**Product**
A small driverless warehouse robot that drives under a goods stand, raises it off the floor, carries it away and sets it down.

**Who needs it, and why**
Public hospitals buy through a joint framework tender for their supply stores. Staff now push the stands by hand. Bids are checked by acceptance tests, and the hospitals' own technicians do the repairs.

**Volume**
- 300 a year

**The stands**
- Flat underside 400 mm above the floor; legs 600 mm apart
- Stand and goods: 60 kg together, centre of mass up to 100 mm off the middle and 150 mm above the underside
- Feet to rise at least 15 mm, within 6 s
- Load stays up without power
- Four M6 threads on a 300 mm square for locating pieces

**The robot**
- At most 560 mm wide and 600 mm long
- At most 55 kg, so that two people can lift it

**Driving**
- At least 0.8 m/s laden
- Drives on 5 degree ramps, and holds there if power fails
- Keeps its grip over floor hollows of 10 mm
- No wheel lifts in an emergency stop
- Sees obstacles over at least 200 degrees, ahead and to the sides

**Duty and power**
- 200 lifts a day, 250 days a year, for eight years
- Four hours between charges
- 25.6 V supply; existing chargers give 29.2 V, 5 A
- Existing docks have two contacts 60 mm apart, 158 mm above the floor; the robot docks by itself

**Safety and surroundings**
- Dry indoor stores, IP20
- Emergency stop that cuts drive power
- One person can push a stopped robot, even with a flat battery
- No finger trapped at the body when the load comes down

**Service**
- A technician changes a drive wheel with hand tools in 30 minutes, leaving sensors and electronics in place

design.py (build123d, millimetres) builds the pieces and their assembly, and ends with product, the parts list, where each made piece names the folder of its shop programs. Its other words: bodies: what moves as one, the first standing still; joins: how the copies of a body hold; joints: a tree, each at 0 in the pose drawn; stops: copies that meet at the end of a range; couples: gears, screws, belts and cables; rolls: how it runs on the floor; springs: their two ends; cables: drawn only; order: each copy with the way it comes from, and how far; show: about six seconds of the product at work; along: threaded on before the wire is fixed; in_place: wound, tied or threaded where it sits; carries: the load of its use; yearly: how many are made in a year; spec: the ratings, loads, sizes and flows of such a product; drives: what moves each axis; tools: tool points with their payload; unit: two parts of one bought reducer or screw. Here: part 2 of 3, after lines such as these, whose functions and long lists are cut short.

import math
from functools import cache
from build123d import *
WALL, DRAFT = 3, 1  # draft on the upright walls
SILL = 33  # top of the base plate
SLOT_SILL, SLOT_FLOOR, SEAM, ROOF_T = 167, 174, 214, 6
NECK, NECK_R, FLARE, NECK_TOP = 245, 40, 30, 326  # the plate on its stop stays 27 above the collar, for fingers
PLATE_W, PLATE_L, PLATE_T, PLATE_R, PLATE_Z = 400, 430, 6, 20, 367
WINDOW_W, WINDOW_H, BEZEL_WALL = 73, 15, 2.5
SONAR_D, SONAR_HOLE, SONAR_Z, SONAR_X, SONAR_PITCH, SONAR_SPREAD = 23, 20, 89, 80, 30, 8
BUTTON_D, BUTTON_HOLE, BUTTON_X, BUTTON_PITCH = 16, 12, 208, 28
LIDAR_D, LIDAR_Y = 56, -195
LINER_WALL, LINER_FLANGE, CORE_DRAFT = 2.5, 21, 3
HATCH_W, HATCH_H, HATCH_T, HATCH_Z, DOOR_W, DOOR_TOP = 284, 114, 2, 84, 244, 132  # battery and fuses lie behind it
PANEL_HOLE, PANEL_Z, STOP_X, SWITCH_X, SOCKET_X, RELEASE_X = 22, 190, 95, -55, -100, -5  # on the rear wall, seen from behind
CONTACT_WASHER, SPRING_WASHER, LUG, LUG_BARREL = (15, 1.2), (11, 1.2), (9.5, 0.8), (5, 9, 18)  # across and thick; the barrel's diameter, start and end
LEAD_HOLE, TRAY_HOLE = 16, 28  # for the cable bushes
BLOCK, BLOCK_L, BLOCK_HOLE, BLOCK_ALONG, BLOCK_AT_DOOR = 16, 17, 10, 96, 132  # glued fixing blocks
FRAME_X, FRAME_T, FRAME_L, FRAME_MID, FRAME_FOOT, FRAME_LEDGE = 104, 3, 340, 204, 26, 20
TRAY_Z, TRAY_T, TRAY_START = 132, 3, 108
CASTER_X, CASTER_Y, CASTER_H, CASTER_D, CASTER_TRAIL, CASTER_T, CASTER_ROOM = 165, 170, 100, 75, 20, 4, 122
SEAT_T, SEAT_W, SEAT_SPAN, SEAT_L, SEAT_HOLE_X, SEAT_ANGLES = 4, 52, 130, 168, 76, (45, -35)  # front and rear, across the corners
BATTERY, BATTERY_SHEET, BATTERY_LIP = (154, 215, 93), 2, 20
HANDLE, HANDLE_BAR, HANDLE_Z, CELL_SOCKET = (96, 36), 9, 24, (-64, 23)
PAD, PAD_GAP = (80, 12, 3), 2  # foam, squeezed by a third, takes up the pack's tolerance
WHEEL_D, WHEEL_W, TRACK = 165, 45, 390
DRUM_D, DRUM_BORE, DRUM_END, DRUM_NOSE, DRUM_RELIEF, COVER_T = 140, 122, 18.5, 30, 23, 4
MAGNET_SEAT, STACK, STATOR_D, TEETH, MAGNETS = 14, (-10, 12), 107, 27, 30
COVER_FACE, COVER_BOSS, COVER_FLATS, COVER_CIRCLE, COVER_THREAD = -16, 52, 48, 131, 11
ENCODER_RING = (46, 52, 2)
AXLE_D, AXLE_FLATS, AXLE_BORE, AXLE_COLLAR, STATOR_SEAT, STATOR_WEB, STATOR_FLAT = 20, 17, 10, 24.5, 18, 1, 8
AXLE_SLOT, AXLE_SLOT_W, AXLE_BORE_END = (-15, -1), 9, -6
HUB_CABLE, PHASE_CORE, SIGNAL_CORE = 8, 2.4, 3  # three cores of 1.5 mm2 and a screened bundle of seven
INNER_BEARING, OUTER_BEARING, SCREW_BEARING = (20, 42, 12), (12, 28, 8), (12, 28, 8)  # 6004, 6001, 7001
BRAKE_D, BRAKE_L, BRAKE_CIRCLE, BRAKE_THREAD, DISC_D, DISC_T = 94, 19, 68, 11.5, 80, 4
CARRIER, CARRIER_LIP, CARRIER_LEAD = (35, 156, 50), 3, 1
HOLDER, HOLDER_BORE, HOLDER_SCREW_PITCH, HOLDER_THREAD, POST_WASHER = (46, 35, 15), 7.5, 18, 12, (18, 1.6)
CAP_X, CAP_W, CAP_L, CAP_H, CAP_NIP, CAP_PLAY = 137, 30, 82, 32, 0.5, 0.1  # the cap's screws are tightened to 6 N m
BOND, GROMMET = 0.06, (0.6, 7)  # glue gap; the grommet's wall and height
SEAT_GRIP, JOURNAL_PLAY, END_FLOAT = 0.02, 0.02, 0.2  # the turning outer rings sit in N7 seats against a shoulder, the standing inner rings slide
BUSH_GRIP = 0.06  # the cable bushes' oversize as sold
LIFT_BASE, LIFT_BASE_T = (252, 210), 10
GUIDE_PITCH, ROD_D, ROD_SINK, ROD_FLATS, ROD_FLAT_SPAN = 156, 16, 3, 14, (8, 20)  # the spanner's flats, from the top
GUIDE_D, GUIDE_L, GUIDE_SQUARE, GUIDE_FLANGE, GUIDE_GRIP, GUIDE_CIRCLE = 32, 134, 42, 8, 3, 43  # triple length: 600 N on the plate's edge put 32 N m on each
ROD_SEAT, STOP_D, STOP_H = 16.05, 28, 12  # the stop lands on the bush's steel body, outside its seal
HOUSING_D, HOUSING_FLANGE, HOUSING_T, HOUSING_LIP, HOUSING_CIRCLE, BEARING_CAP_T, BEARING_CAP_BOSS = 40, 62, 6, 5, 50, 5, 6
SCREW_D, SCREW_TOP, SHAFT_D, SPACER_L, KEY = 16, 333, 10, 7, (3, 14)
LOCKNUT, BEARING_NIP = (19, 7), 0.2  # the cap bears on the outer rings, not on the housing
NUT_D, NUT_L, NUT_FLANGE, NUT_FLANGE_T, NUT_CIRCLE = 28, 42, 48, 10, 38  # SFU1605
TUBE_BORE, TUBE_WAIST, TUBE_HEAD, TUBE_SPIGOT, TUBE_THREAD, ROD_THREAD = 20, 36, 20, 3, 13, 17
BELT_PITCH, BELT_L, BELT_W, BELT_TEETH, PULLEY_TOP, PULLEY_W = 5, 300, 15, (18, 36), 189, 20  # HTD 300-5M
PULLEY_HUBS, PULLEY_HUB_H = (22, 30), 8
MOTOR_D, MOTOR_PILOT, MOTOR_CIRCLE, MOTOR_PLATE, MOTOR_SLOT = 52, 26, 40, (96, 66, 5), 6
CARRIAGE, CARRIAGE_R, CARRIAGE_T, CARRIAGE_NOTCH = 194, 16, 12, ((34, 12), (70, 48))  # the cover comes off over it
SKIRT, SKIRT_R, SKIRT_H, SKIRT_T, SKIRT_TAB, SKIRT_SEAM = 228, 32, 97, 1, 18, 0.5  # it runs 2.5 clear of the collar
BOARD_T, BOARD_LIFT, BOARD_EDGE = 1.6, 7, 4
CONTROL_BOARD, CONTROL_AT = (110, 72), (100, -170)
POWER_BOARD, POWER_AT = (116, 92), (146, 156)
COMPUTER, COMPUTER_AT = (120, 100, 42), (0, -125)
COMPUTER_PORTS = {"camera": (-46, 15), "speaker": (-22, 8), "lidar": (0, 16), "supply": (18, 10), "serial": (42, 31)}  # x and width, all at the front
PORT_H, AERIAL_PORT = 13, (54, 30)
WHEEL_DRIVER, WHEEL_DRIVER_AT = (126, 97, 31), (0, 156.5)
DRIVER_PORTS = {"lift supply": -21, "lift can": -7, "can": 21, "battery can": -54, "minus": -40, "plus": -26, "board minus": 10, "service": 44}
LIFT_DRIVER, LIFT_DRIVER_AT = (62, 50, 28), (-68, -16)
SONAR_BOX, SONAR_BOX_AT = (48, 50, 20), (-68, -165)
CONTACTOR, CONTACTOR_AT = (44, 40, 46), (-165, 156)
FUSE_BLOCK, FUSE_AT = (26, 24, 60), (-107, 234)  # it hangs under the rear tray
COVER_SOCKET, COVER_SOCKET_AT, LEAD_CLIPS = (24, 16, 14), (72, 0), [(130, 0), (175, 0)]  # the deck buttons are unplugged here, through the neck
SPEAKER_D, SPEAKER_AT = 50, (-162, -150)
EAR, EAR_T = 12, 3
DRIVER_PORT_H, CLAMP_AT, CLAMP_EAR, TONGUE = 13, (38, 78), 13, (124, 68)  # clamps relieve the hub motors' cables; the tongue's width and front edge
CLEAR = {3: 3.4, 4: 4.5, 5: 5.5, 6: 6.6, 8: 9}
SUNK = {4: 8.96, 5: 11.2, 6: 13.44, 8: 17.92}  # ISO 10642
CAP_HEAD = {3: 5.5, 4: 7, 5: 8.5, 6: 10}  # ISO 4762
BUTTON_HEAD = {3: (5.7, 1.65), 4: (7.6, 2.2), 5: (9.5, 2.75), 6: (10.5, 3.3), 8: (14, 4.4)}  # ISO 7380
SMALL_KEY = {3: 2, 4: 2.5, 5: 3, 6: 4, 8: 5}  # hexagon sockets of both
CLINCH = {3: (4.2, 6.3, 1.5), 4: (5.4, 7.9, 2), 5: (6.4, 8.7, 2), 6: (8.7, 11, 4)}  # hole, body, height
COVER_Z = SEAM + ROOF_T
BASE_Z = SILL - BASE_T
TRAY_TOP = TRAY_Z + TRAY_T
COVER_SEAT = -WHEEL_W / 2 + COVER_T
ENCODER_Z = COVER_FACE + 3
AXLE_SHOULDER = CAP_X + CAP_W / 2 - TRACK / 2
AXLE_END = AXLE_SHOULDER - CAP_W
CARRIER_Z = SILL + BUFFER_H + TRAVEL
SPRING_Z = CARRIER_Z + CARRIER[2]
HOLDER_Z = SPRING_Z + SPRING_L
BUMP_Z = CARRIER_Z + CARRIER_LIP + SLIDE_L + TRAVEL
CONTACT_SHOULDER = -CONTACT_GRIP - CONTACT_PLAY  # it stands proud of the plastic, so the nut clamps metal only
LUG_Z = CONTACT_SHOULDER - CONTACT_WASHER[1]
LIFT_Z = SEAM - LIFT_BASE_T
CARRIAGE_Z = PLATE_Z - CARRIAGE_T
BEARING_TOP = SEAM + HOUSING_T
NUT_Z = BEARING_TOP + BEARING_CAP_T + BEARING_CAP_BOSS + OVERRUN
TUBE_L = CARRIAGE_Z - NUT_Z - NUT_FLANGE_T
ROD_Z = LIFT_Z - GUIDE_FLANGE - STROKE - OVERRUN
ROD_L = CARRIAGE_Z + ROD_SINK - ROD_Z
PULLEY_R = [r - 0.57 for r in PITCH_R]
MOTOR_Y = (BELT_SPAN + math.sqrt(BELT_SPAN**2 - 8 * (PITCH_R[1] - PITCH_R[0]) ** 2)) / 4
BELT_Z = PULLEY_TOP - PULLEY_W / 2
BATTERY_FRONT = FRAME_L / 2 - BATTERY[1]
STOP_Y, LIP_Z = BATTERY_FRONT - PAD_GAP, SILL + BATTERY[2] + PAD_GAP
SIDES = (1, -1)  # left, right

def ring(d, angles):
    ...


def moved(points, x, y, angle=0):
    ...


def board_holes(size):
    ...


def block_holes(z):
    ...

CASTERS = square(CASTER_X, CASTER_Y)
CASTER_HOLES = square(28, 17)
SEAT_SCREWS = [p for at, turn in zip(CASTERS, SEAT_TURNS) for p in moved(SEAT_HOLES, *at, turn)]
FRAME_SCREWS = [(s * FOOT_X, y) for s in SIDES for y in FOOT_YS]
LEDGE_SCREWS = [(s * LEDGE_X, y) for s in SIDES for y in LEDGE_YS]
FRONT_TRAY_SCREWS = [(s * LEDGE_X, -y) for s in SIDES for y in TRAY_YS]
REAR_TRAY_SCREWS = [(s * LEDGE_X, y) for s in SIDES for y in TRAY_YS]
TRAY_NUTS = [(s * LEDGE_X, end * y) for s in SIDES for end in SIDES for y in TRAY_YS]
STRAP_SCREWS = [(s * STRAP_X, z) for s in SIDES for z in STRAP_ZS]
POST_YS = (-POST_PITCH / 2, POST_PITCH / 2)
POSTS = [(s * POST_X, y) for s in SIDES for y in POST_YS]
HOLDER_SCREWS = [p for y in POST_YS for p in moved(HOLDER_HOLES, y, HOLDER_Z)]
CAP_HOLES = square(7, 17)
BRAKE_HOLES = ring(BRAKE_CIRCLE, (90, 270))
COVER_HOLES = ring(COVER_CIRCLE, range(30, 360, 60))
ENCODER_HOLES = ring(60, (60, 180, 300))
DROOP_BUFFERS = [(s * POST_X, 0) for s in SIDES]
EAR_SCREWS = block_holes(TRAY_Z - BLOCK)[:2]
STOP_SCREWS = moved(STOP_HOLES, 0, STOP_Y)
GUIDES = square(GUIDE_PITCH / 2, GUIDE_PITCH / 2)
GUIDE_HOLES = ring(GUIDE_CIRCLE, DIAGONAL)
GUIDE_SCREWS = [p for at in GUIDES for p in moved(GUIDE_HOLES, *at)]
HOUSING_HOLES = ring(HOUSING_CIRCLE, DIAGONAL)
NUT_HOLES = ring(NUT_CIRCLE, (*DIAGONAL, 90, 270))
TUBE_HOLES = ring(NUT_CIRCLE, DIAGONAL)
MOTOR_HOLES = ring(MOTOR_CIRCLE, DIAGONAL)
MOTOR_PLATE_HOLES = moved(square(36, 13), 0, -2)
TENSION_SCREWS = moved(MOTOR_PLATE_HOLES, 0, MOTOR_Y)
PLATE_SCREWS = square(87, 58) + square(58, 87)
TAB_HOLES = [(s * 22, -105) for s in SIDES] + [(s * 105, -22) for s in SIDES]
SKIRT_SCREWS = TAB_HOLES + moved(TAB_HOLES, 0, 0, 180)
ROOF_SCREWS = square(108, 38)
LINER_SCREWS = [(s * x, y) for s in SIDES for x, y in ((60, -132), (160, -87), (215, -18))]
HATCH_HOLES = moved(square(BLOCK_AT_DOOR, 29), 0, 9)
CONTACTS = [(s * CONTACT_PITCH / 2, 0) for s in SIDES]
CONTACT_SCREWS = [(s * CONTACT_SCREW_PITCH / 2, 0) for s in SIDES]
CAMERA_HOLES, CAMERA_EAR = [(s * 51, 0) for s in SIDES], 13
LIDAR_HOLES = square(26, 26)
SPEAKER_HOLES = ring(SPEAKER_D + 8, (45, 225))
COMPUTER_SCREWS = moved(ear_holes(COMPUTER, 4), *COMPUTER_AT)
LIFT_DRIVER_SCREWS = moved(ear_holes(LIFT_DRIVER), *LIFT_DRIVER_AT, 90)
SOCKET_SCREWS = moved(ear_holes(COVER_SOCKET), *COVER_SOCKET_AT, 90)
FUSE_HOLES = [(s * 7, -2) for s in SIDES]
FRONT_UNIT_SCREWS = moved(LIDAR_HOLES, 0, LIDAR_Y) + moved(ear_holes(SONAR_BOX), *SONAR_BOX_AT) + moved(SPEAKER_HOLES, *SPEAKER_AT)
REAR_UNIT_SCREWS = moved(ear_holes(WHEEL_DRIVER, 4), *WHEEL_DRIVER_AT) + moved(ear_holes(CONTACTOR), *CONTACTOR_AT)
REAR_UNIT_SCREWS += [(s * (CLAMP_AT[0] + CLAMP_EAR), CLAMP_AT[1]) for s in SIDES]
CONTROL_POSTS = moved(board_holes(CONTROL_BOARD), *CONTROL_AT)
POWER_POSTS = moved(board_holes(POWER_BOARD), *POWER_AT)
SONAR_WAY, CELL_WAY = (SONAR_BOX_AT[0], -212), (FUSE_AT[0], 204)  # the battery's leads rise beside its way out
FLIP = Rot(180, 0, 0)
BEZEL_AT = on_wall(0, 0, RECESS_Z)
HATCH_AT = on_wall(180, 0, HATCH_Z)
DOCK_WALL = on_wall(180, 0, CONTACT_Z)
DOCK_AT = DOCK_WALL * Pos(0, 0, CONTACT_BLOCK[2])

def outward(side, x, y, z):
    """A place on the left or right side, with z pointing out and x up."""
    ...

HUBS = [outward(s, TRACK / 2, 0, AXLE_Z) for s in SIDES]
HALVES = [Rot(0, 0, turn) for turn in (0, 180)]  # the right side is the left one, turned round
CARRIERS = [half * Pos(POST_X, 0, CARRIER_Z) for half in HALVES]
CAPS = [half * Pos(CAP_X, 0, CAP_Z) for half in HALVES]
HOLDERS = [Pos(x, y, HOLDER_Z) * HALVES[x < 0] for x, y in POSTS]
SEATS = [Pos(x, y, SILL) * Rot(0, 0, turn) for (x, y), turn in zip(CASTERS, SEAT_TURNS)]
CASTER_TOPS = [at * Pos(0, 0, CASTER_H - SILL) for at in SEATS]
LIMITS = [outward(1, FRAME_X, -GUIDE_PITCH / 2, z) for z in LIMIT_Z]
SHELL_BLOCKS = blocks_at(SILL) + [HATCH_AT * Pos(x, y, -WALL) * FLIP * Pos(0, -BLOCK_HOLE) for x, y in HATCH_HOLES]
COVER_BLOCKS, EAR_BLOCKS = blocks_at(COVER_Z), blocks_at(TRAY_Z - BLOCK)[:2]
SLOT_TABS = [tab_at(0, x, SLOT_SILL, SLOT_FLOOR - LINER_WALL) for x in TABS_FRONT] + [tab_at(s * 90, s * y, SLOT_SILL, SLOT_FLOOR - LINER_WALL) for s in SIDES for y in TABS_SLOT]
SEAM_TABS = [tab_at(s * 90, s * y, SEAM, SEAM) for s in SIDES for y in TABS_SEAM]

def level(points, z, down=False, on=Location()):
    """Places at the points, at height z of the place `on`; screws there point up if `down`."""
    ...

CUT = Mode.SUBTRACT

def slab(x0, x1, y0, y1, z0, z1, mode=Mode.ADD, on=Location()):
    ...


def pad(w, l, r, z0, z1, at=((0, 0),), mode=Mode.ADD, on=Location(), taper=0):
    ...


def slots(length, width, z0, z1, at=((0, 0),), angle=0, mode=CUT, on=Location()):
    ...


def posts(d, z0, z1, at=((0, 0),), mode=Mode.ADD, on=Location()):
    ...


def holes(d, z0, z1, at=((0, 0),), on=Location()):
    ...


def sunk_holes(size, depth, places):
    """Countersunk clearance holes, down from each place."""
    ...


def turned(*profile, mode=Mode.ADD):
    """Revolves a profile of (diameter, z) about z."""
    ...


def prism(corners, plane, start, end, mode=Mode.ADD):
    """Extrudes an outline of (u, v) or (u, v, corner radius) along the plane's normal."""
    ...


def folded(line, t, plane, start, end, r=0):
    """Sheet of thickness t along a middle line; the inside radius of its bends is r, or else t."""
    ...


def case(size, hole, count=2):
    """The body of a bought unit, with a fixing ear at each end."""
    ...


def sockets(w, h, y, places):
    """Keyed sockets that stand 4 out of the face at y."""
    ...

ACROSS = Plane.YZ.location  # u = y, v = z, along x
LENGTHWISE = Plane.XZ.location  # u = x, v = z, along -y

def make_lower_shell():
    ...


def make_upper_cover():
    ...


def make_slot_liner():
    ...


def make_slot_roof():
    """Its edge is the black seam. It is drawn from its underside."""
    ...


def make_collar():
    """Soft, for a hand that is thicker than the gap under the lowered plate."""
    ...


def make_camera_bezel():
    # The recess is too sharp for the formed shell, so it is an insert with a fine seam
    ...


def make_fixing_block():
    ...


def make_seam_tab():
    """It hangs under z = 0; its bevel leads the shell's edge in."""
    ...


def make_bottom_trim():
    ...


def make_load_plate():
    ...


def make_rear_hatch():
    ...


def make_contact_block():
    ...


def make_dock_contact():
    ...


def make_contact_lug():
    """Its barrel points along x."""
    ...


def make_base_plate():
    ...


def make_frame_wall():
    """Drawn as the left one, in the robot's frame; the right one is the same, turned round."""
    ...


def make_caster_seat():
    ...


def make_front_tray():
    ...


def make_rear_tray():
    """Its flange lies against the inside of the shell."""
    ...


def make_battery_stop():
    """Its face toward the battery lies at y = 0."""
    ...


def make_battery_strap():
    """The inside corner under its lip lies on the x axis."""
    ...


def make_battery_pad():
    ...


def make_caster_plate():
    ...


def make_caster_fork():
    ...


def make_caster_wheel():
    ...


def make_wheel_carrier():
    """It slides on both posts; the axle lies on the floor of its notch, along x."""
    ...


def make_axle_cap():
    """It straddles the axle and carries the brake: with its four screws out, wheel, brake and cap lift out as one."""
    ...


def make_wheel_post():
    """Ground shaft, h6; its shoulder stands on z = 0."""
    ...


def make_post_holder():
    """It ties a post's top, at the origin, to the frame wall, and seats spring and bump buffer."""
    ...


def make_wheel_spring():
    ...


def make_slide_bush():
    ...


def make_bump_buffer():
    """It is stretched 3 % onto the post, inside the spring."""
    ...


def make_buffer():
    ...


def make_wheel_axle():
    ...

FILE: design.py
@cache
def make_axle_grommet():
    length, (wall, height), top = AXLE_SLOT[1] - AXLE_SLOT[0], GROMMET, AXLE_COLLAR / 2
    with BuildPart() as grommet:
        for inset, mode in ((0, Mode.ADD), (2 * wall, CUT)):
            slots(length - inset, AXLE_SLOT_W - inset, top - height, top + wall, [(0, sum(AXLE_SLOT) / 2)], 90, mode, ACROSS)
    return grommet.part


@cache
def make_wheel_drum():
    seat, width = OUTER_BEARING[1] - SEAT_GRIP, OUTER_BEARING[2]
    rim = WHEEL_W / 2
    with BuildPart() as drum:
        turned((DRUM_BORE + 1, COVER_SEAT), (DRUM_D, COVER_SEAT), (DRUM_D, rim - 1), (DRUM_D - 2, rim), (56, rim), (40, DRUM_NOSE), (0, DRUM_NOSE),
               (0, DRUM_END + width + 1), (DRUM_RELIEF, DRUM_END + width + 1), (DRUM_RELIEF, DRUM_END + width), (seat, DRUM_END + width), (seat, DRUM_END + 0.5), (seat + 1, DRUM_END),
               (DRUM_BORE - 6, DRUM_END), (DRUM_BORE - 6, MAGNET_SEAT), (DRUM_BORE, MAGNET_SEAT), (DRUM_BORE, COVER_SEAT + 0.5))
        holes(4, COVER_SEAT, COVER_SEAT + COVER_THREAD, COVER_HOLES)
    return drum.part


@cache
def make_wheel_cover():
    seat, width = INNER_BEARING[1] - SEAT_GRIP, INNER_BEARING[2]
    rim, spigot, pilot, tip = -WHEEL_W / 2, DRUM_BORE - 0.05, ENCODER_RING[0] - BOND, COVER_FACE + ENCODER_RING[2]
    with BuildPart() as cover:
        turned((seat - 6, -DRUM_NOSE), (COVER_BOSS - 1, -DRUM_NOSE), (COVER_BOSS, 0.5 - DRUM_NOSE), (COVER_BOSS, rim), (DRUM_D - 1, rim), (DRUM_D - 1, COVER_SEAT), (spigot, COVER_SEAT),
               (spigot, COVER_FACE - 0.5), (spigot - 1, COVER_FACE), (pilot, COVER_FACE), (pilot, tip - 0.3), (pilot - 0.6, tip),  # the pilot centres the encoder's ring
               (seat + 1, tip), (seat, tip - 0.5), (seat, COVER_FACE - width), (seat - 6, COVER_FACE - width))
        for s in SIDES:
            slab(s * COVER_FLATS / 2, s * COVER_BOSS, -COVER_BOSS, COVER_BOSS, -DRUM_NOSE, rim - 1, CUT)  # the flats drive the brake's disc
        holes(CLEAR[4], rim, COVER_SEAT, COVER_HOLES)
    return cover.part


@cache
def make_wheel_brake():
    # Magnet, springs, armature and pressure plate are drawn as one
    top = AXLE_SHOULDER + BRAKE_L
    with BuildPart() as brake:
        posts(BRAKE_D, AXLE_SHOULDER, top)
        chamfer(brake.edges().filter_by(GeomType.CIRCLE), 0.5)
        holes(AXLE_D, AXLE_SHOULDER, top)
        holes(COVER_BOSS + 4, -DRUM_NOSE - 1, top)
        holes(DISC_D + 2, -DRUM_NOSE - 0.1, DISC_T - DRUM_NOSE + 0.1)
        holes(5, AXLE_SHOULDER, AXLE_SHOULDER + BRAKE_THREAD, BRAKE_HOLES)
    return brake.part


@cache
def make_brake_disc():
    with BuildPart() as disc:
        with BuildSketch(Plane.XY.offset(-DRUM_NOSE)):
            Circle(DISC_D / 2)
            with BuildSketch(mode=CUT):
                Circle(COVER_BOSS / 2 + 0.05)
                Rectangle(COVER_FLATS + 0.1, DISC_D, mode=Mode.INTERSECT)
        extrude(amount=DISC_T)
    return disc.part


@cache
def make_stator():
    with BuildPart() as stator:
        with BuildSketch(Plane.XY.offset(STACK[0])):
            Circle(36)
            with PolarLocations(43, TEETH):
                Rectangle(18, 4)
            with PolarLocations(STATOR_D / 2 - 1.4, TEETH):
                Rectangle(2.2, 9.6)
        extrude(amount=STACK[1] - STACK[0])
        with Locations((0, 0, sum(STACK) / 2)), PolarLocations(43.5, TEETH):
            Box(12, 7.6, STACK[1] - STACK[0] + 8)  # coils
        holes(67, STACK[0], STATOR_WEB)
        turned((30, STACK[1]), (54, STACK[1]), (54, STATOR_WEB + 5), (30, STATOR_WEB + 5), mode=CUT)
        holes(STATOR_SEAT, *STACK)
        slab(STATOR_FLAT + BOND, STATOR_SEAT / 2 + 1, -5, 5, STATOR_WEB, STACK[1])
        holes(3, STATOR_WEB, STACK[1], ENCODER_HOLES)
    return stator.part


@cache
def make_magnet_ring():
    with BuildPart() as rotor:
        posts(DRUM_BORE - BOND, STACK[0] - 2, MAGNET_SEAT)
        holes(DRUM_BORE - 8, STACK[0] - 2, MAGNET_SEAT)
        with Locations((0, 0, sum(STACK) / 2)), PolarLocations(STATOR_D / 2 + 2.3, MAGNETS):
            Box(3.4, 10, STACK[1] - STACK[0])
    return rotor.part


@cache
def make_encoder_board():
    with BuildPart() as board:
        posts(66, ENCODER_Z, ENCODER_Z + BOARD_T)
        holes(36, ENCODER_Z, ENCODER_Z + BOARD_T)
        posts(6, ENCODER_Z, STATOR_WEB, ENCODER_HOLES)
        holes(CLEAR[3], ENCODER_Z, STATOR_WEB, ENCODER_HOLES)
        slab(22, 28, -7, 7, ENCODER_Z + BOARD_T, ENCODER_Z + BOARD_T + 5)  # socket for the cable's signal cores; the stator's Hall wires join here
    return board.part


@cache
def make_encoder_ring():
    bore, outside, t = ENCODER_RING
    return make_sleeve(bore, outside, COVER_FACE, COVER_FACE + t)


@cache
def make_tyre():
    with BuildPart() as tyre:
        posts(WHEEL_D, -WHEEL_W / 2, WHEEL_W / 2)
        fillet(tyre.edges().filter_by(GeomType.CIRCLE), 7)
        for z in (-7, 7):
            turned((WHEEL_D - 4, z - 1), (WHEEL_D, z - 1.5), (WHEEL_D, z + 1.5), (WHEEL_D - 4, z + 1), mode=CUT)
        holes(DRUM_D + BOND, -WHEEL_W / 2, WHEEL_W / 2)
    return tyre.part


@cache
def make_inner_ring(bore, outside, width):
    with BuildPart() as race:
        posts(bore + 0.32 * (outside - bore), 0, width)
        holes(bore, 0, width)
    return race.part


@cache
def make_outer_ring(bore, outside, width):
    # Balls, cage and seals are drawn as part of the outer ring
    inside, seal = bore + 0.32 * (outside - bore) + 0.06, outside - 0.32 * (outside - bore)
    with BuildPart() as race:
        turned((outside, 0), (outside, width), (seal, width), (seal, width - 0.3), (inside, width - 0.3), (inside, 0.3), (seal, 0.3), (seal, 0))
    return race.part


# ---------------------------------------------------------------- lift
@cache
def make_lift_base():
    w, l = LIFT_BASE
    notch, notch_y = MOTOR_D / 2 + 2, MOTOR_Y - MOTOR_D / 2 - MOTOR_SLOT
    left = [(w / 2, -l / 2, 20), (w / 2, l / 2, 20), (notch, l / 2, 3), (notch, notch_y, 24)]
    with BuildPart() as base:
        prism(left + [(-x, y, r) for x, y, r in left[::-1]], Plane.XY, 0, LIFT_BASE_T)
        pad(70, 42, 10, 0, LIFT_BASE_T, [(0, -66)], CUT)  # cable way
        holes(HOUSING_D, 0, LIFT_BASE_T)
        holes(GUIDE_D, 0, LIFT_BASE_T, GUIDES)  # H7
        slots(CLEAR[5] + MOTOR_SLOT, CLEAR[5], 0, LIFT_BASE_T, TENSION_SCREWS, 90)  # the belt is tensioned here, from above
        holes(4, 0, LIFT_BASE_T, LIFT_DRIVER_SCREWS + SOCKET_SCREWS)
        holes(5, 0, LIFT_BASE_T, GUIDE_SCREWS + HOUSING_HOLES + ROOF_SCREWS)
        sunk_holes(5, LIFT_BASE_T, level(LEDGE_SCREWS, LIFT_BASE_T))
    return base.part


@cache
def make_bearing_housing():
    """Its flange lies on z = 0."""
    seat, floor = SCREW_BEARING[1], HOUSING_T - 2 * SCREW_BEARING[2]
    body, end, top = HOUSING_D - 0.04, floor - HOUSING_LIP, HOUSING_T - BEARING_NIP
    with BuildPart() as housing:
        turned((seat + 1, top), (HOUSING_FLANGE, top), (HOUSING_FLANGE, 0), (body, 0), (body, end + 1), (body - 2, end), (seat - 4, end),
               (seat - 4, floor), (seat, floor), (seat, top - 0.5))
        holes(CLEAR[5], 0, HOUSING_T, HOUSING_HOLES)
    return housing.part


@cache
def make_bearing_cap():
    """Its boss is the lift's lower stop."""
    top = BEARING_CAP_T + BEARING_CAP_BOSS
    with BuildPart() as cap:
        turned((24, 0), (HOUSING_FLANGE, 0), (HOUSING_FLANGE, BEARING_CAP_T), (NUT_D, BEARING_CAP_T), (NUT_D, top - 0.5), (NUT_D - 1, top), (18, top), (18, 1), (24, 1))
        sunk_holes(5, BEARING_CAP_T, level(HOUSING_HOLES, BEARING_CAP_T))
    return cap.part


@cache
def make_bearing_spacer():
    with BuildPart() as spacer:
        posts(17, 0, SPACER_L)
        holes(12.2, 0, SPACER_L)
    return spacer.part


@cache
def make_locknut():
    across, height = LOCKNUT
    with BuildPart() as nut:
        pad(across, across, 3, 0, height)
        holes(SCREW_BEARING[0], 0, height)
        holes(2, across / 2 - 2, across / 2, [(0, height / 2)], ACROSS)  # socket of its set screw
    return nut.part


def keyseat(z):
    slots(KEY[1], KEY[0], SHAFT_D / 2 - 1.8, SHAFT_D, [(0, z)], 90, on=ACROSS)  # DIN 6885


@cache
def make_ball_screw():
    # Right-hand ball track of lead 5, drawn as a plain shaft
    foot = PULLEY_TOP - PULLEY_W - 8
    with BuildPart() as screw:
        turned((0, foot), (SHAFT_D - 1, foot), (SHAFT_D, foot + 0.5), (SHAFT_D, PULLEY_TOP), (SCREW_BEARING[0], PULLEY_TOP), (SCREW_BEARING[0], BEARING_TOP),
               (SCREW_D, BEARING_TOP), (SCREW_D, SCREW_TOP - 1), (SCREW_D - 2, SCREW_TOP), (0, SCREW_TOP))
        keyseat(BELT_Z)
    return screw.part


@cache
def make_ball_nut():
    with BuildPart() as nut_body:
        posts(NUT_FLANGE, 0, NUT_FLANGE_T)
        slab(-20, 20, -NUT_FLANGE, NUT_FLANGE, 0, NUT_FLANGE_T, Mode.INTERSECT)
        posts(NUT_D - 0.04, 0, NUT_L)
        holes(SCREW_D + 0.06, 0, NUT_L)
        holes(CLEAR[5], 0, NUT_FLANGE_T, NUT_HOLES)
    return nut_body.part


@cache
def make_nut_tube():
    flare, spigot, top = (NUT_FLANGE - TUBE_WAIST) / 2, NUT_D - 0.05, TUBE_L + TUBE_SPIGOT
    with BuildPart() as tube:
        turned((NUT_D + 1, 0), (NUT_FLANGE, 0), (NUT_FLANGE, TUBE_HEAD), (TUBE_WAIST, TUBE_HEAD + 2 * flare), (TUBE_WAIST, TUBE_L - TUBE_HEAD - 2 * flare), (NUT_FLANGE, TUBE_L - TUBE_HEAD),
               (NUT_FLANGE, TUBE_L), (spigot, TUBE_L), (spigot, top - 0.5), (spigot - 1, top), (TUBE_BORE, top), (TUBE_BORE, NUT_L - NUT_FLANGE_T + 2), (NUT_D, NUT_L - NUT_FLANGE_T + 2), (NUT_D, 0.5))
        holes(5, 0, TUBE_THREAD, NUT_HOLES)
        holes(5, TUBE_L - TUBE_THREAD, TUBE_L, TUBE_HOLES)
    return tube.part


@cache
def make_guide_rod():
    with BuildPart() as rod:
        posts(ROD_D, 0, ROD_L)  # ground shaft, h6
        chamfer(rod.edges().filter_by(GeomType.CIRCLE), 0.5)
        for s in SIDES:
            slab(s * ROD_FLATS / 2, s * ROD_D, -ROD_D, ROD_D, ROD_L - ROD_FLAT_SPAN[1], ROD_L - ROD_FLAT_SPAN[0], CUT)
        holes(8, 0, ROD_THREAD)
        holes(8, ROD_L - ROD_THREAD, ROD_L)
    return rod.part


@cache
def make_rod_stop():
    """The lift's upper stop, and the target of the limit switches."""
    with BuildPart() as stop:
        posts(STOP_D, 0, STOP_H)
        sunk_holes(8, STOP_H, [FLIP])
    return stop.part


@cache
def make_guide_bush():
    with BuildPart() as bush:
        pad(GUIDE_SQUARE, GUIDE_SQUARE, 5, -GUIDE_FLANGE, 0)
        turned((0, 0), (GUIDE_D - 0.02, 0), (GUIDE_D - 0.02, GUIDE_L - GUIDE_FLANGE - 1), (GUIDE_D - 2, GUIDE_L - GUIDE_FLANGE), (0, GUIDE_L - GUIDE_FLANGE))
        holes(ROD_D + 0.04, -GUIDE_FLANGE, GUIDE_L)
        holes(CLEAR[5], -GUIDE_FLANGE, 0, GUIDE_HOLES)
        holes(9, -GUIDE_FLANGE, -GUIDE_GRIP, GUIDE_HOLES)
    return bush.part


@cache
def make_carriage():
    half, (root, mouth) = CARRIAGE / 2, CARRIAGE_NOTCH
    notch = [(half, -mouth[1], 4), (mouth[0], -mouth[1], 10), (root[0], -root[1], 10), (*root, 10), (*mouth, 10), (half, mouth[1], 4), (half, half, CARRIAGE_R)]
    with BuildPart() as carriage:
        prism([(*moved([c[:2]], 0, 0, turn)[0], c[2]) for turn in (0, 90, 180, 270) for c in notch], Plane.XY, 0, CARRIAGE_T)
        holes(NUT_D, 0, CARRIAGE_T)
        holes(ROD_SEAT, 0, ROD_SINK, GUIDES)
        sunk_holes(8, CARRIAGE_T, level(GUIDES, CARRIAGE_T))
        sunk_holes(5, CARRIAGE_T, level(TUBE_HOLES, CARRIAGE_T))
        holes(6, 0, CARRIAGE_T, PLATE_SCREWS)
    return carriage.part


@cache
def make_skirt_half():
    """The front one; it hangs by three tabs under z = 0."""
    t, half = SKIRT_T, SKIRT / 2
    with BuildPart() as skirt:
        pad(SKIRT, SKIRT, SKIRT_R, -SKIRT_H, -2 * t)
        pad(SKIRT - 2 * t, SKIRT - 2 * t, SKIRT_R - t, -SKIRT_H, 0, mode=CUT)
        slab(-half, half, -SKIRT_SEAM / 2, half, -SKIRT_H, 0, CUT)
        for s, plane, span in ((-1, Plane.YZ, (-36, 36)), (1, Plane.XZ, (8, 36)), (-1, Plane.XZ, (8, 36))):
            folded([(s * (half - t / 2), -4 * t), (s * (half - t / 2), -t / 2), (s * (half - SKIRT_TAB), -t / 2)], t, plane, *span)
        holes(CLEAR[4], -t, 0, TAB_HOLES)
    return skirt.part


@cache
def make_motor_plate():
    w, l, t = MOTOR_PLATE
    with BuildPart() as plate:
        pad(w, l, 6, -t, 0, [(0, -3)])
        holes(MOTOR_PILOT + 0.4, -t, 0)
        holes(CLEAR[4], -t, 0, MOTOR_HOLES)
        holes(5, -t, 0, MOTOR_PLATE_HOLES)
    return plate.part


@cache
def make_lift_motor():
    """Gearbox, motor, brake and encoder, from the flange up."""
    with BuildPart() as motor:
        turned((0, -2), (MOTOR_PILOT, -2), (MOTOR_PILOT, 0), (MOTOR_D, 0), (MOTOR_D, 42), (48, 43), (48, 46), (MOTOR_D, 47), (MOTOR_D, 102), (46, 104), (46, 128), (38, 129), (38, 141), (35, 143), (0, 143))
        slab(-MOTOR_D / 2 - 4, 0, -9, 9, 70, 82)  # socket
        holes(SHAFT_D + 2.06, -2, 30)
        holes(4, 0, 10, MOTOR_HOLES)
    return motor.part


@cache
def make_lift_motor_shaft():
    tip = PULLEY_TOP - PULLEY_W - LIFT_Z
    with BuildPart() as shaft:
        turned((0, tip), (SHAFT_D - 1, tip), (SHAFT_D, tip + 0.5), (SHAFT_D, tip + PULLEY_W + 8), (SHAFT_D + 2, tip + PULLEY_W + 8), (SHAFT_D + 2, 30), (0, 30))
        keyseat(BELT_Z - LIFT_Z)
    return shaft.part


def pulley(k, hub_side):
    """HTD 5M with two flanges; z = 0 is the middle of the belt."""
    r, half = PULLEY_R[k], PULLEY_W / 2
    with BuildPart() as wheel:
        posts(2 * r, -half, half)
        holes(3.2, -half, half, ring(2 * r - 1.1, [360 * n / BELT_TEETH[k] for n in range(BELT_TEETH[k])]))
        for s in SIDES:
            posts(2 * r + 5, s * (half - 1.5), s * half)
        posts(PULLEY_HUBS[k], hub_side * half, hub_side * (half + PULLEY_HUB_H))
        holes(SHAFT_D + 0.02, -PULLEY_W, PULLEY_W)
        slab(0, SHAFT_D / 2 + 1.4, -KEY[0] / 2, KEY[0] / 2, -PULLEY_W, PULLEY_W, CUT)
        holes(4, 0, PULLEY_HUBS[k], [(0, hub_side * (half + PULLEY_HUB_H / 2))], LENGTHWISE)
    return wheel.part


@cache
def make_motor_pulley():
    return pulley(0, 1)


@cache
def make_screw_pulley():
    return pulley(1, -1)


@cache
def make_belt():
    # Its 60 teeth aren't drawn
    lean = math.asin((PULLEY_R[1] - PULLEY_R[0]) / MOTOR_Y)
    with BuildPart() as belt:
        with BuildSketch():
            for more, mode in ((1.7, Mode.ADD), (0, CUT)):
                small, large = (r + more for r in PULLEY_R)
                a, b = [[(s * r * math.cos(lean), y + r * math.sin(lean)) for s in SIDES] for r, y in ((large, 0), (small, MOTOR_Y))]
                with BuildLine():
                    ThreePointArc(a[0], (0, -large), a[1])
                    Line(a[1], b[1])
                    ThreePointArc(b[1], (0, MOTOR_Y + small), b[0])
                    Line(b[0], a[0])
                make_face(mode=mode)
        extrude(amount=BELT_W / 2, both=True)
    return belt.part

@cache
def make_key():
    with BuildPart() as key:
        slots(KEY[1], KEY[0], SHAFT_D / 2 - 1.8, SHAFT_D / 2 + 1.2, angle=90, mode=Mode.ADD, on=ACROSS)
    return key.part


# ---------------------------------------------------------------- sensors and switches
@cache
def make_sonar():
    sleeve, barb = SONAR_HOLE + 0.4, SONAR_HOLE + 1.4  # the rubber catches behind the wall
    with BuildPart() as sonar:
        turned((0, 1.2), (13, 1.2), (13, 0.4), (14.5, 0.4), (15.5, 1.6), (SONAR_D - 3, 1.6), (SONAR_D, 0.5), (SONAR_D, 0), (sleeve, 0), (sleeve, -WALL - 0.6), (barb, -WALL - 0.6), (SONAR_HOLE - 1, -8), (17, -15), (6, -15), (6, -18), (0, -18))
    return sonar.part


@cache
def make_depth_camera():
    with BuildPart() as camera:
        slots(90, 25, -25, -BEZEL_WALL, mode=Mode.ADD)
        slots(WINDOW_W - 0.6, WINDOW_H - 0.6, -BEZEL_WALL, 0, mode=Mode.ADD)
        slots(112, 10, -CAMERA_EAR - EAR_T, -CAMERA_EAR, mode=Mode.ADD)
        holes(CLEAR[3], -CAMERA_EAR - EAR_T, -CAMERA_EAR, CAMERA_HOLES)
        for x, d in ((-27, 9), (-9, 12), (16, 9)):  # lenses
            holes(d, -1, 0, [(x, 0)])
            posts(d - 3, -1, -0.3, [(x, 0)])
        slab(-6, 6, -3, 3, -28, -25)  # socket
    return camera.part


@cache
def make_lidar():
    eye = SLOT_FLOOR - TRAY_TOP
    with BuildPart() as lidar:
        pad(62, 62, 5, 0, EAR_T)
        turned((0, 0), (LIDAR_D, 0), (LIDAR_D, eye + 5), (LIDAR_D - 3, eye + 6), (LIDAR_D - 5, eye + 30), (LIDAR_D - 2, eye + 31), (LIDAR_D - 2, eye + 36), (LIDAR_D - 6, eye + 38), (0, eye + 38))
        holes(CLEAR[3], 0, EAR_T, LIDAR_HOLES)
        slab(-7, 7, 0, LIDAR_D / 2 + 4, 10, 20)  # socket
    return lidar.part


@cache
def make_deck_button():
    with BuildPart() as button:
        turned((0, 1.8), (10, 1.8), (10, 1), (11, 1), (11, 2), (BUTTON_D - 2, 2), (BUTTON_D, 0.8), (BUTTON_D, 0), (BUTTON_HOLE, 0), (BUTTON_HOLE, -14), (9, -14), (9, -19), (0, -19))
    return button.part


def panel_body(*face):
    turned(*face, (28, 0), (PANEL_HOLE, 0), (PANEL_HOLE, -14), (19, -14), (19, -30), (0, -30))


@cache
def make_stop_button():
    with BuildPart() as button:
        panel_body((0, 24), (22, 23), (36, 20), (38, 14), (20, 12), (20, 6), (28, 6))
    return button.part


@cache
def make_main_switch():
    with BuildPart() as switch:
        panel_body((0, 2.5), (18, 2.5), (18, 1.5), (19, 1.5), (19, 3), (26, 3), (28, 2))
    return switch.part


@cache
def make_release_switch():
    with BuildPart() as switch:
        panel_body((0, 6), (22, 6), (22, 4), (26, 4), (28, 3))
        pad(7, 22, 3, 6, 18)  # its knob
    return switch.part


@cache
def make_charge_socket():
    with BuildPart() as socket:
        panel_body((0, -8), (16, -8), (16, 4), (21, 4), (21, 2), (28, 2))
        posts(2.5, -8, 1, ring(8, (90, 210, 330)))
    return socket.part


@cache
def make_limit_switch():
    face = GUIDE_PITCH / 2 + STOP_D / 2 + 1 - FRAME_X
    with BuildPart() as switch:
        turned((0, face), (7, face), (8, face + 0.5), (8, face + 22), (5, face + 22), (5, face + 25), (0, face + 25))
    return switch.part


# ---------------------------------------------------------------- boards and bought electrics
def bare_board(size):
    with BuildPart() as board:
        pad(*size, 2, 0, BOARD_T)
        holes(3.2, 0, BOARD_T, board_holes(size))
    return board.part


@cache
def make_control_board():
    return bare_board(CONTROL_BOARD)


@cache
def make_power_board():
    return bare_board(POWER_BOARD)


def finned(size):
    w, l, h = size
    for k in range(-int(w // 16) + 1, int(w // 16)):
        slab(8 * k - 2.5, 8 * k + 2.5, -l, l, h - 6, h, CUT)


@cache
def make_battery():
    (w, l, h), (grip, reach), bar = BATTERY, HANDLE, HANDLE_BAR
    with BuildPart() as battery:
        slab(-w / 2, w / 2, -l / 2, l / 2, 0, h)
        fillet(battery.edges(), 4)
        loop = [(grip / 2, l / 2), (grip / 2, l / 2 + reach, bar + 4), (-grip / 2, l / 2 + reach, bar + 4), (-grip / 2, l / 2),
                (bar - grip / 2, l / 2), (bar - grip / 2, l / 2 + reach - bar, 4), (grip / 2 - bar, l / 2 + reach - bar, 4), (grip / 2 - bar, l / 2)]
        prism(loop, Plane.XY, HANDLE_Z - bar, HANDLE_Z + bar)  # pull handle
        sockets(20, 26, l / 2, [CELL_SOCKET])
    return battery.part


@cache
def make_computer():
    with BuildPart() as computer:
        case(COMPUTER, 4, 4)
        finned(COMPUTER)
        for x, width in COMPUTER_PORTS.values():
            sockets(width, 12, -COMPUTER[1] / 2, [(x, PORT_H)])
        sockets(7, 7, -COMPUTER[1] / 2, [(s * AERIAL_PORT[0], AERIAL_PORT[1]) for s in SIDES])
    return computer.part


@cache
def make_wheel_driver():
    half, row = WHEEL_DRIVER[1] / 2, lambda *names: [(DRIVER_PORTS[name], DRIVER_PORT_H) for name in names]
    with BuildPart() as driver:
        case(WHEEL_DRIVER, 4, 4)
        finned(WHEEL_DRIVER)
        sockets(18, 14, -half, [(s * CLAMP_AT[0], DRIVER_PORT_H) for s in SIDES])
        sockets(12, 12, -half, row("lift supply", "lift can", "can"))
        sockets(12, 12, half, row("plus", "minus", "battery can", "board minus", "service"))
    return driver.part


@cache
def make_lift_driver():
    with BuildPart() as driver:
        case(LIFT_DRIVER, 4)
        pad(12, 14, 1, LIFT_DRIVER[2], LIFT_DRIVER[2] + 4, [(-22, 0), (-6, 0), (20, 0)])  # sockets
    return driver.part


@cache
def make_sonar_controller():
    with BuildPart() as box:
        case(SONAR_BOX, 3)
        sockets(4.5, 7, -SONAR_BOX[1] / 2, [(5.5 * k - 19.25, 11) for k in range(8)])
        sockets(12, 7, SONAR_BOX[1] / 2, [(0, 11)])
    return box.part


@cache
def make_contactor():
    with BuildPart() as contactor:
        case(CONTACTOR, 4)
        posts(10, CONTACTOR[2], CONTACTOR[2] + 10, [(0, s * 11) for s in SIDES])  # studs with their lugs
        sockets(12, 8, -CONTACTOR[1] / 2, [(0, 30)])
    return contactor.part


@cache
def make_main_fuse():
    """It hangs under z = 0, with its three blade fuses toward the hatch."""
    w, l, h = FUSE_BLOCK
    with BuildPart() as block:
        pad(w, l, 3, -h, 0)
        sockets(19, 5, l / 2, [(0, -h / 2 + 14 * k) for k in (-1, 0, 1)])
        holes(4, -8, 0, FUSE_HOLES)
    return block.part


@cache
def make_cover_socket():
    with BuildPart() as socket:
        case(COVER_SOCKET, 4)
        pad(14, 8, 1, COVER_SOCKET[2], COVER_SOCKET[2] + 4)
    return socket.part


@cache
def make_lead_clip():
    with BuildPart() as clip:
        pad(16, 16, 2, 0, 1.5)
        slab(-4, 4, -4.5, 4.5, 1.5, 6)
        slab(-4, 4, -3, 3, 1.5, 4.5, CUT)
    return clip.part


@cache
def make_lead_bush(hole):
    bore, flange, shank = hole - 3, hole + 3, hole + BUSH_GRIP
    with BuildPart() as bush:
        turned((bore, 1.5), (flange, 1.5), (flange, 0), (shank, 0), (shank, 0.5 - TRAY_T), (shank - 1, -TRAY_T), (bore, -TRAY_T))
    return bush.part


@cache
def make_cable_clamp():
    r = HUB_CABLE / 2 + 2.5
    with BuildPart() as clamp:
        slab(-r, CLAMP_EAR + 5, -5, 5, 0, EAR_T)
        slab(-r, r, -5, 5, 0, DRIVER_PORT_H)
        posts(2 * r, -5, 5, [(0, DRIVER_PORT_H)], on=LENGTHWISE)
        holes(HUB_CABLE, -5, 5, [(0, DRIVER_PORT_H)], LENGTHWISE)
        holes(CLEAR[4], 0, EAR_T, [(CLAMP_EAR, 0)])
    return clamp.part


@cache
def make_speaker():
    with BuildPart() as speaker:
        slots(SPEAKER_D + 17, 10, 0, EAR_T, angle=45, mode=Mode.ADD)
        turned((0, 0), (SPEAKER_D, 0), (SPEAKER_D, 4), (28, 11), (28, 19), (0, 19))
        turned((0, 0), (SPEAKER_D - 6, 0), (14, 8), (0, 6), mode=CUT)
        holes(CLEAR[3], 0, EAR_T, SPEAKER_HOLES)
    return speaker.part


@cache
def make_antenna():
    with BuildPart() as antenna:
        pad(48, 14, 2, 0, 1)
        slab(-3, 3, -2, 2, 1, 3)
    return antenna.part


# ---------------------------------------------------------------- fasteners
def hex_socket(across, top, depth):
    with BuildSketch(Plane.XY.offset(top)) as socket:
        RegularPolygon(across / 2, 6, major_radius=False)
    extrude(socket.sketch, -depth, mode=CUT)


def shank(d, length):
    return (d, 0.5 - length), (d - 1, -length), (0, -length)


@cache
def make_cap_screw(d, length):
    with BuildPart() as screw:
        turned((0, d), (CAP_HEAD[d] - 0.2 * d, d), (CAP_HEAD[d], 0.9 * d), (CAP_HEAD[d], 0), (d, 0), *shank(d, length))
        hex_socket({3: 2.5, 4: 3, 5: 4, 6: 5}[d], d, 0.55 * d)
    return screw.part


@cache
def make_button_screw(d, length):
    head, h = BUTTON_HEAD[d]
    with BuildPart() as screw:
        turned((0, h), (0.8 * d, h), (0.9 * head, 0.4 * h), (head, 0.15 * h), (head, 0), (d, 0), *shank(d, length))
        hex_socket(SMALL_KEY[d], h, 0.6 * h)
    return screw.part


@cache
def make_sunk_screw(d, length):
    with BuildPart() as screw:
        turned((0, 0), (SUNK[d], 0), (d, (d - SUNK[d]) / 2), *shank(d, length))
        hex_socket(SMALL_KEY[d], 0, 0.44 * d)
    return screw.part


@cache
def make_set_screw(d, length):
    with BuildPart() as screw:
        turned((0, 0), (d, 0), *shank(d, length))
        hex_socket(d / 2, 0, d / 2)
    return screw.part


@cache
def make_nut(d, across, height):
    with BuildPart() as nut:
        with BuildSketch():
            RegularPolygon(across / 2, 6, major_radius=False)
            Circle(d / 2, mode=CUT)
        extrude(amount=height)
    return nut.part


@cache
def make_sleeve(bore, outside, z0, z1):
    """Washers, inserts and standoffs."""
    with BuildPart() as sleeve:
        posts(outside, z0, z1)
        holes(bore, z0, z1)
    return sleeve.part


@cache
def make_clinch_nut(d):
    hole, body, height = CLINCH[d]
    with BuildPart() as nut:
        turned((d, -0.9), (hole, -0.9), (hole, 0), (body, 0), (body, height), (d, height))
    return nut.part


# ---------------------------------------------------------------- assembly
def on_each(places, points, z, down=False):
    return [p for at in places for p in level(points, z, down, at)]


CENTRE = [(0, 0)]
MOTOR_AT = Pos(0, MOTOR_Y, LIFT_Z)
PULLEYS = [Pos(0, MOTOR_Y, BELT_Z), Pos(0, 0, BELT_Z)]
THRUST_BEARINGS = [Pos(0, 0, BEARING_TOP - k * SCREW_BEARING[2]) for k in (2, 1)]
BRAKE_CLIPS = [Pos(s * (FRAME_X + 10), POST_YS[1], HOLDER_Z + HOLDER[2]) * Rot(0, 0, 90) for s in SIDES]
LUGS = [at * half for at, half in zip(level(CONTACTS, LUG_Z, on=DOCK_AT), HALVES[::-1])]
PADS = [Pos(0, STOP_Y, SILL + BATTERY[2] / 2) * LENGTHWISE, *level([(0, STOP_Y + BATTERY_LIP - PAD[1] / 2), (0, FRAME_L / 2 - BATTERY_LIP + PAD[1] / 2)], LIP_Z)]
FRONT_CLINCH, REAR_CLINCH = level(FRONT_UNIT_SCREWS, TRAY_Z, True), level(REAR_UNIT_SCREWS, TRAY_Z, True)

if __name__ == "__main__":
    assembly = Compound(children=[
        Pos(0, 0, BASE_Z) * make_base_plate(),  # Base plate-1
        Location() * make_lower_shell(),  # Lower shell-1
        Location() * make_upper_cover(),  # Upper cover-1
        Location() * make_slot_liner(),  # Slot liner-1
        Pos(0, 0, SEAM) * make_slot_roof(),  # Slot roof-1
        Pos(0, 0, NECK_TOP) * make_collar(),  # Collar-1
        Location() * make_bottom_trim(),  # Bottom trim-1
        BEZEL_AT * make_camera_bezel(),  # Camera bezel-1
        HATCH_AT * make_rear_hatch(),  # Rear hatch-1
        DOCK_AT * make_contact_block(),  # Contact block-1
        *[at * make_dock_contact() for at in level(CONTACTS, 0, on=DOCK_AT)],  # Dock contact
        *[at * make_fixing_block() for at in SHELL_BLOCKS + COVER_BLOCKS + EAR_BLOCKS],  # Fixing block
        *[at * make_sleeve(4, 5, -8, 0) for at in on_each(SHELL_BLOCKS + COVER_BLOCKS, [(0, BLOCK_HOLE)], 0, True) + level(EAR_SCREWS, TRAY_Z)],  # Block insert
        *[at * make_button_screw(4, 12) for at in level(EAR_SCREWS, TRAY_TOP)],  # Ear screw
        *[at * make_seam_tab() for at in SLOT_TABS + SEAM_TABS],  # Seam tab
        *[at * make_button_screw(4, 12) for at in level(block_holes(SILL), BASE_Z, True)],  # Shell screw
        *[at * make_sunk_screw(4, 14) for at in level(block_holes(COVER_Z), SEAM, True)],  # Cover screw
        *[at * make_sleeve(4, 5, -6, 0) for at in level(LINER_SCREWS, COVER_Z)],  # Roof insert
        *[at * make_button_screw(4, 8) for at in level(LINER_SCREWS, SEAM - LINER_WALL, True)],  # Liner screw
        *[at * make_sleeve(5.3, 10, 0, 1) for at in level(ROOF_SCREWS, COVER_Z)],  # Roof washer
        *[at * make_cap_screw(5, 16) for at in level(ROOF_SCREWS, COVER_Z + 1)],  # Roof screw
        *[at * make_button_screw(4, 12) for at in level(HATCH_HOLES, HATCH_T, on=HATCH_AT)],  # Hatch screw
        *[at * make_clinch_nut(4) for at in level(CONTACT_SCREWS, -WALL - TRAY_T, True, DOCK_WALL)],  # Dock clinch nut
        DOCK_WALL * Pos(0, 0, -WALL - TRAY_T) * FLIP * make_lead_bush(LEAD_HOLE),  # Lead bush-1
        Pos(*CELL_WAY, TRAY_TOP) * make_lead_bush(TRAY_HOLE),  # Tray bush-1
        *[at * make_sunk_screw(4, 35) for at in level(CONTACT_SCREWS, 0, on=DOCK_AT)],  # Dock screw
        *[at * make_sleeve(5.3, CONTACT_WASHER[0], 0, CONTACT_WASHER[1]) for at in level(CONTACTS, CONTACT_SHOULDER, True, DOCK_AT)],  # Contact washer
        *[at * make_contact_lug() for at in LUGS],  # Contact lug
        *[at * make_sleeve(5.3, SPRING_WASHER[0], 0, SPRING_WASHER[1]) for at in level(CONTACTS, LUG_Z - LUG[1], True, DOCK_AT)],  # Contact spring washer
        *[at * make_nut(5, 8, 4.7) for at in level(CONTACTS, LUG_Z - LUG[1] - SPRING_WASHER[1], True, DOCK_AT)],  # Contact nut

        *[half * make_frame_wall() for half in HALVES],  # Frame wall
        *[at * make_cap_screw(5, 8) for at in level(FRAME_SCREWS, SILL + FRAME_T)],  # Frame screw
        *[at * make_clinch_nut(5) for at in level(LEDGE_SCREWS, LIFT_Z - FRAME_T, True)],  # Ledge clinch nut
        *[at * make_clinch_nut(4) for at in level(TRAY_NUTS, TRAY_Z - FRAME_T, True)],  # Tray clinch nut
        *[at * make_clinch_nut(5) for at in level(STRAP_SCREWS, FRAME_T - FRAME_L / 2, on=LENGTHWISE)],  # Strap clinch nut
        *[at * make_caster_seat() for at in SEATS],  # Caster seat
        *[at * make_cap_screw(5, 10) for at in level(SEAT_SCREWS, SILL + SEAT_T)],  # Seat screw
        *[at * make_caster_plate() for at in CASTER_TOPS],  # Caster plate
        *[at * make_caster_fork() for at in level(CASTERS, 0)],  # Caster fork
        *[outward(1, x, y + CASTER_TRAIL, CASTER_D / 2) * make_caster_wheel() for x, y in CASTERS],  # Caster wheel
        *[at * make_clinch_nut(6) for at in on_each(SEATS, CASTER_HOLES, CASTER_H - SILL + SEAT_T)],  # Caster clinch nut
        *[at * make_button_screw(6, 12) for at in on_each(CASTER_TOPS, CASTER_HOLES, -CASTER_T, True)],  # Caster screw

        *[at * make_wheel_post() for at in level(POSTS, SILL)],  # Wheel post
        *[at * make_sleeve(6.4, POST_WASHER[0], 0, POST_WASHER[1]) for at in level(POSTS, BASE_Z, True)],  # Post washer
        *[at * make_button_screw(6, 16) for at in level(POSTS, BASE_Z - POST_WASHER[1], True)],  # Post screw
        *[at * make_wheel_carrier() for at in CARRIERS],  # Wheel carrier
        *[at * make_slide_bush() for at in level(POSTS, CARRIER_Z + CARRIER_LIP)],  # Slide bush
        *[at * make_wheel_spring() for at in level(POSTS, SPRING_Z)],  # Wheel spring
        *[at * make_buffer() for at in level(DROOP_BUFFERS, SILL)],  # Droop buffer
        *[at * make_bump_buffer() for at in level(POSTS, BUMP_Z)],  # Bump buffer
        *[at * make_post_holder() for at in HOLDERS],  # Post holder
        *[at * make_sleeve(6.4, 12, 0, 1.6) for at in level(POSTS, HOLDER_Z + HOLDER[2])],  # Holder washer
        *[at * make_cap_screw(6, 25) for at in level(POSTS, HOLDER_Z + HOLDER[2] + 1.6)],  # Holder screw
        *[at * make_cap_screw(5, 12) for half in HALVES for at in level(HOLDER_SCREWS, FRAME_X - FRAME_T, True, half * ACROSS)],  # Holder wall screw
        *[at * make_axle_cap() for at in CAPS],  # Axle cap
        *[at * make_cap_screw(6, 45) for at in on_each(CAPS, CAP_HOLES, CAP_H)],  # Axle screw

        *[at * make_wheel_axle() for at in HUBS],  # Wheel axle
        *[at * make_axle_grommet() for at in HUBS],  # Axle grommet
        *[at * make_stator() for at in HUBS],  # Hub motor stator
        *[at * make_magnet_ring() for at in HUBS],  # Hub motor rotor
        *[at * make_wheel_drum() for at in HUBS],  # Wheel drum
        *[at * make_wheel_cover() for at in HUBS],  # Wheel cover
        *[at * make_tyre() for at in HUBS],  # Tyre
        *[at * make_button_screw(4, 12) for at in on_each(HUBS, COVER_HOLES, -WHEEL_W / 2, True)],  # Wheel screw
        *[at * make_inner_ring(*INNER_BEARING) for at in on_each(HUBS, CENTRE, COVER_FACE, True)],  # Cover bearing inner
        *[at * make_outer_ring(*INNER_BEARING) for at in on_each(HUBS, CENTRE, COVER_FACE, True)],  # Cover bearing outer
        *[at * make_inner_ring(*OUTER_BEARING) for at in on_each(HUBS, CENTRE, DRUM_END)],  # Drum bearing inner
        *[at * make_outer_ring(*OUTER_BEARING) for at in on_each(HUBS, CENTRE, DRUM_END)],  # Drum bearing outer
        *[at * make_encoder_board() for at in HUBS],  # Encoder board
        *[at * make_encoder_ring() for at in HUBS],  # Encoder ring
        *[at * make_button_screw(3, 20) for at in on_each(HUBS, ENCODER_HOLES, ENCODER_Z, True)],  # Encoder screw
        *[at * make_wheel_brake() for at in HUBS],  # Wheel brake
        *[at * make_brake_disc() for at in HUBS],  # Brake disc
        *[at * make_cap_screw(5, 40) for at in on_each(HUBS, BRAKE_HOLES, AXLE_END, True)],  # Brake screw

        Pos(0, 0, LIFT_Z) * make_lift_base(),  # Lift base-1
        *[at * make_sunk_screw(5, 16) for at in level(LEDGE_SCREWS, SEAM)],  # Lift base screw
        *[at * make_guide_bush() for at in level(GUIDES, LIFT_Z)],  # Guide bush
        *[at * make_cap_screw(5, 12) for at in level(GUIDE_SCREWS, LIFT_Z - GUIDE_GRIP, True)],  # Guide screw
        *[at * make_guide_rod() for at in level(GUIDES, ROD_Z)],  # Guide rod
        *[at * make_rod_stop() for at in level(GUIDES, ROD_Z - STOP_H)],  # Rod stop
        *[at * make_sunk_screw(8, 25) for at in level(GUIDES, ROD_Z - STOP_H, True)],  # Rod stop screw
        Pos(0, 0, SEAM) * make_bearing_housing(),  # Bearing housing-1
        *[at * make_inner_ring(*SCREW_BEARING) for at in THRUST_BEARINGS],  # Thrust bearing inner
        *[at * make_outer_ring(*SCREW_BEARING) for at in THRUST_BEARINGS],  # Thrust bearing outer
        Pos(0, 0, BEARING_TOP) * make_bearing_cap(),  # Bearing cap-1
        *[at * make_sunk_screw(5, 20) for at in level(HOUSING_HOLES, BEARING_TOP + BEARING_CAP_T)],  # Housing screw
        Location() * make_ball_screw(),  # Ball screw-1
        Pos(0, 0, NUT_Z) * make_ball_nut(),  # Ball nut-1
        THRUST_BEARINGS[0] * Pos(0, 0, -SPACER_L) * make_bearing_spacer(),  # Bearing spacer-1
        THRUST_BEARINGS[0] * Pos(0, 0, -SPACER_L) * FLIP * make_locknut(),  # Locknut-1
        Pos(0, 0, NUT_Z + NUT_FLANGE_T) * make_nut_tube(),  # Nut tube-1
        *[at * make_cap_screw(5, 20) for at in level(NUT_HOLES, NUT_Z, True)],  # Nut screw
        MOTOR_AT * make_lift_motor(),  # Lift motor-1
        MOTOR_AT * make_lift_motor_shaft(),  # Lift motor shaft-1
        MOTOR_AT * make_motor_plate(),  # Motor plate-1
        *[at * make_cap_screw(4, 12) for at in level(MOTOR_HOLES, -MOTOR_PLATE[2], True, MOTOR_AT)],  # Motor screw
        *[at * make_sleeve(5.3, 10, 0, 1) for at in level(TENSION_SCREWS, SEAM)],  # Tension washer
        *[at * make_cap_screw(5, 16) for at in level(TENSION_SCREWS, SEAM + 1)],  # Tension screw
        PULLEYS[0] * make_motor_pulley(),  # Motor pulley-1
        PULLEYS[1] * make_screw_pulley(),  # Screw pulley-1
        *[at * make_key() for at in PULLEYS],  # Pulley key
        *[at * LENGTHWISE * Pos(0, s * (PULLEY_W + PULLEY_HUB_H) / 2, SHAFT_D / 2 + 6) * make_set_screw(4, 6) for at, s in zip(PULLEYS, SIDES)],  # Pulley set screw
        PULLEYS[1] * make_belt(),  # Belt-1
        Pos(0, 0, CARRIAGE_Z) * make_carriage(),  # Carriage-1
        *[at * make_sunk_screw(8, 20) for at in level(GUIDES, PLATE_Z)],  # Rod screw
        *[at * make_sunk_screw(5, 20) for at in level(TUBE_HOLES, PLATE_Z)],  # Tube screw
        *[Pos(0, 0, PLATE_Z) * Rot(0, 0, turn) * make_skirt_half() for turn in (0, 180)],  # Skirt half
        *[at * make_button_screw(4, 6) for at in level(SKIRT_SCREWS, PLATE_Z - SKIRT_T, True)],  # Skirt screw
        Pos(0, 0, PLATE_Z) * make_load_plate(),  # Load plate-1
        *[at * make_sunk_screw(6, 16) for at in level(PLATE_SCREWS, PLATE_Z + PLATE_T)],  # Plate screw
        *[at * make_limit_switch() for at in LIMITS],  # Limit switch
        *[at * make_nut(8, 13, 4) for at in on_each(LIMITS, CENTRE, -FRAME_T, True) + LIMITS],  # Limit nut

        Pos(0, BATTERY_FRONT + BATTERY[1] / 2, SILL) * make_battery(),  # Battery-1
        Pos(0, STOP_Y, SILL) * make_battery_stop(),  # Battery stop-1
        *[at * make_button_screw(5, 8) for at in level(STOP_SCREWS, SILL + BATTERY_SHEET)],  # Battery stop screw
        Pos(0, FRAME_L / 2, LIP_Z) * make_battery_strap(),  # Battery strap-1
        *[at * make_battery_pad() for at in PADS],  # Battery pad
        *[at * make_cap_screw(5, 8) for at in level(STRAP_SCREWS, -FRAME_L / 2 - BATTERY_SHEET, True, LENGTHWISE)],  # Strap screw
        Pos(*COMPUTER_AT, SILL) * make_computer(),  # Computer-1
        *[at * make_button_screw(4, 8) for at in level(COMPUTER_SCREWS, SILL + EAR_T)],  # Computer screw

        Pos(0, 0, TRAY_Z) * make_front_tray(),  # Front tray-1
        Pos(0, 0, TRAY_Z) * make_rear_tray(),  # Rear tray-1
        *[at * make_button_screw(4, 8) for at in level(FRONT_TRAY_SCREWS + REAR_TRAY_SCREWS, TRAY_TOP)],  # Tray screw
        *[at * make_clinch_nut(3) for at in FRONT_CLINCH],  # Front clinch nut
        *[at * make_clinch_nut(4) for at in REAR_CLINCH],  # Rear clinch nut
        *[at * make_sleeve(3, 4.2, 0, TRAY_T + BOARD_LIFT) for at in level(CONTROL_POSTS + POWER_POSTS, TRAY_Z)],  # Standoff
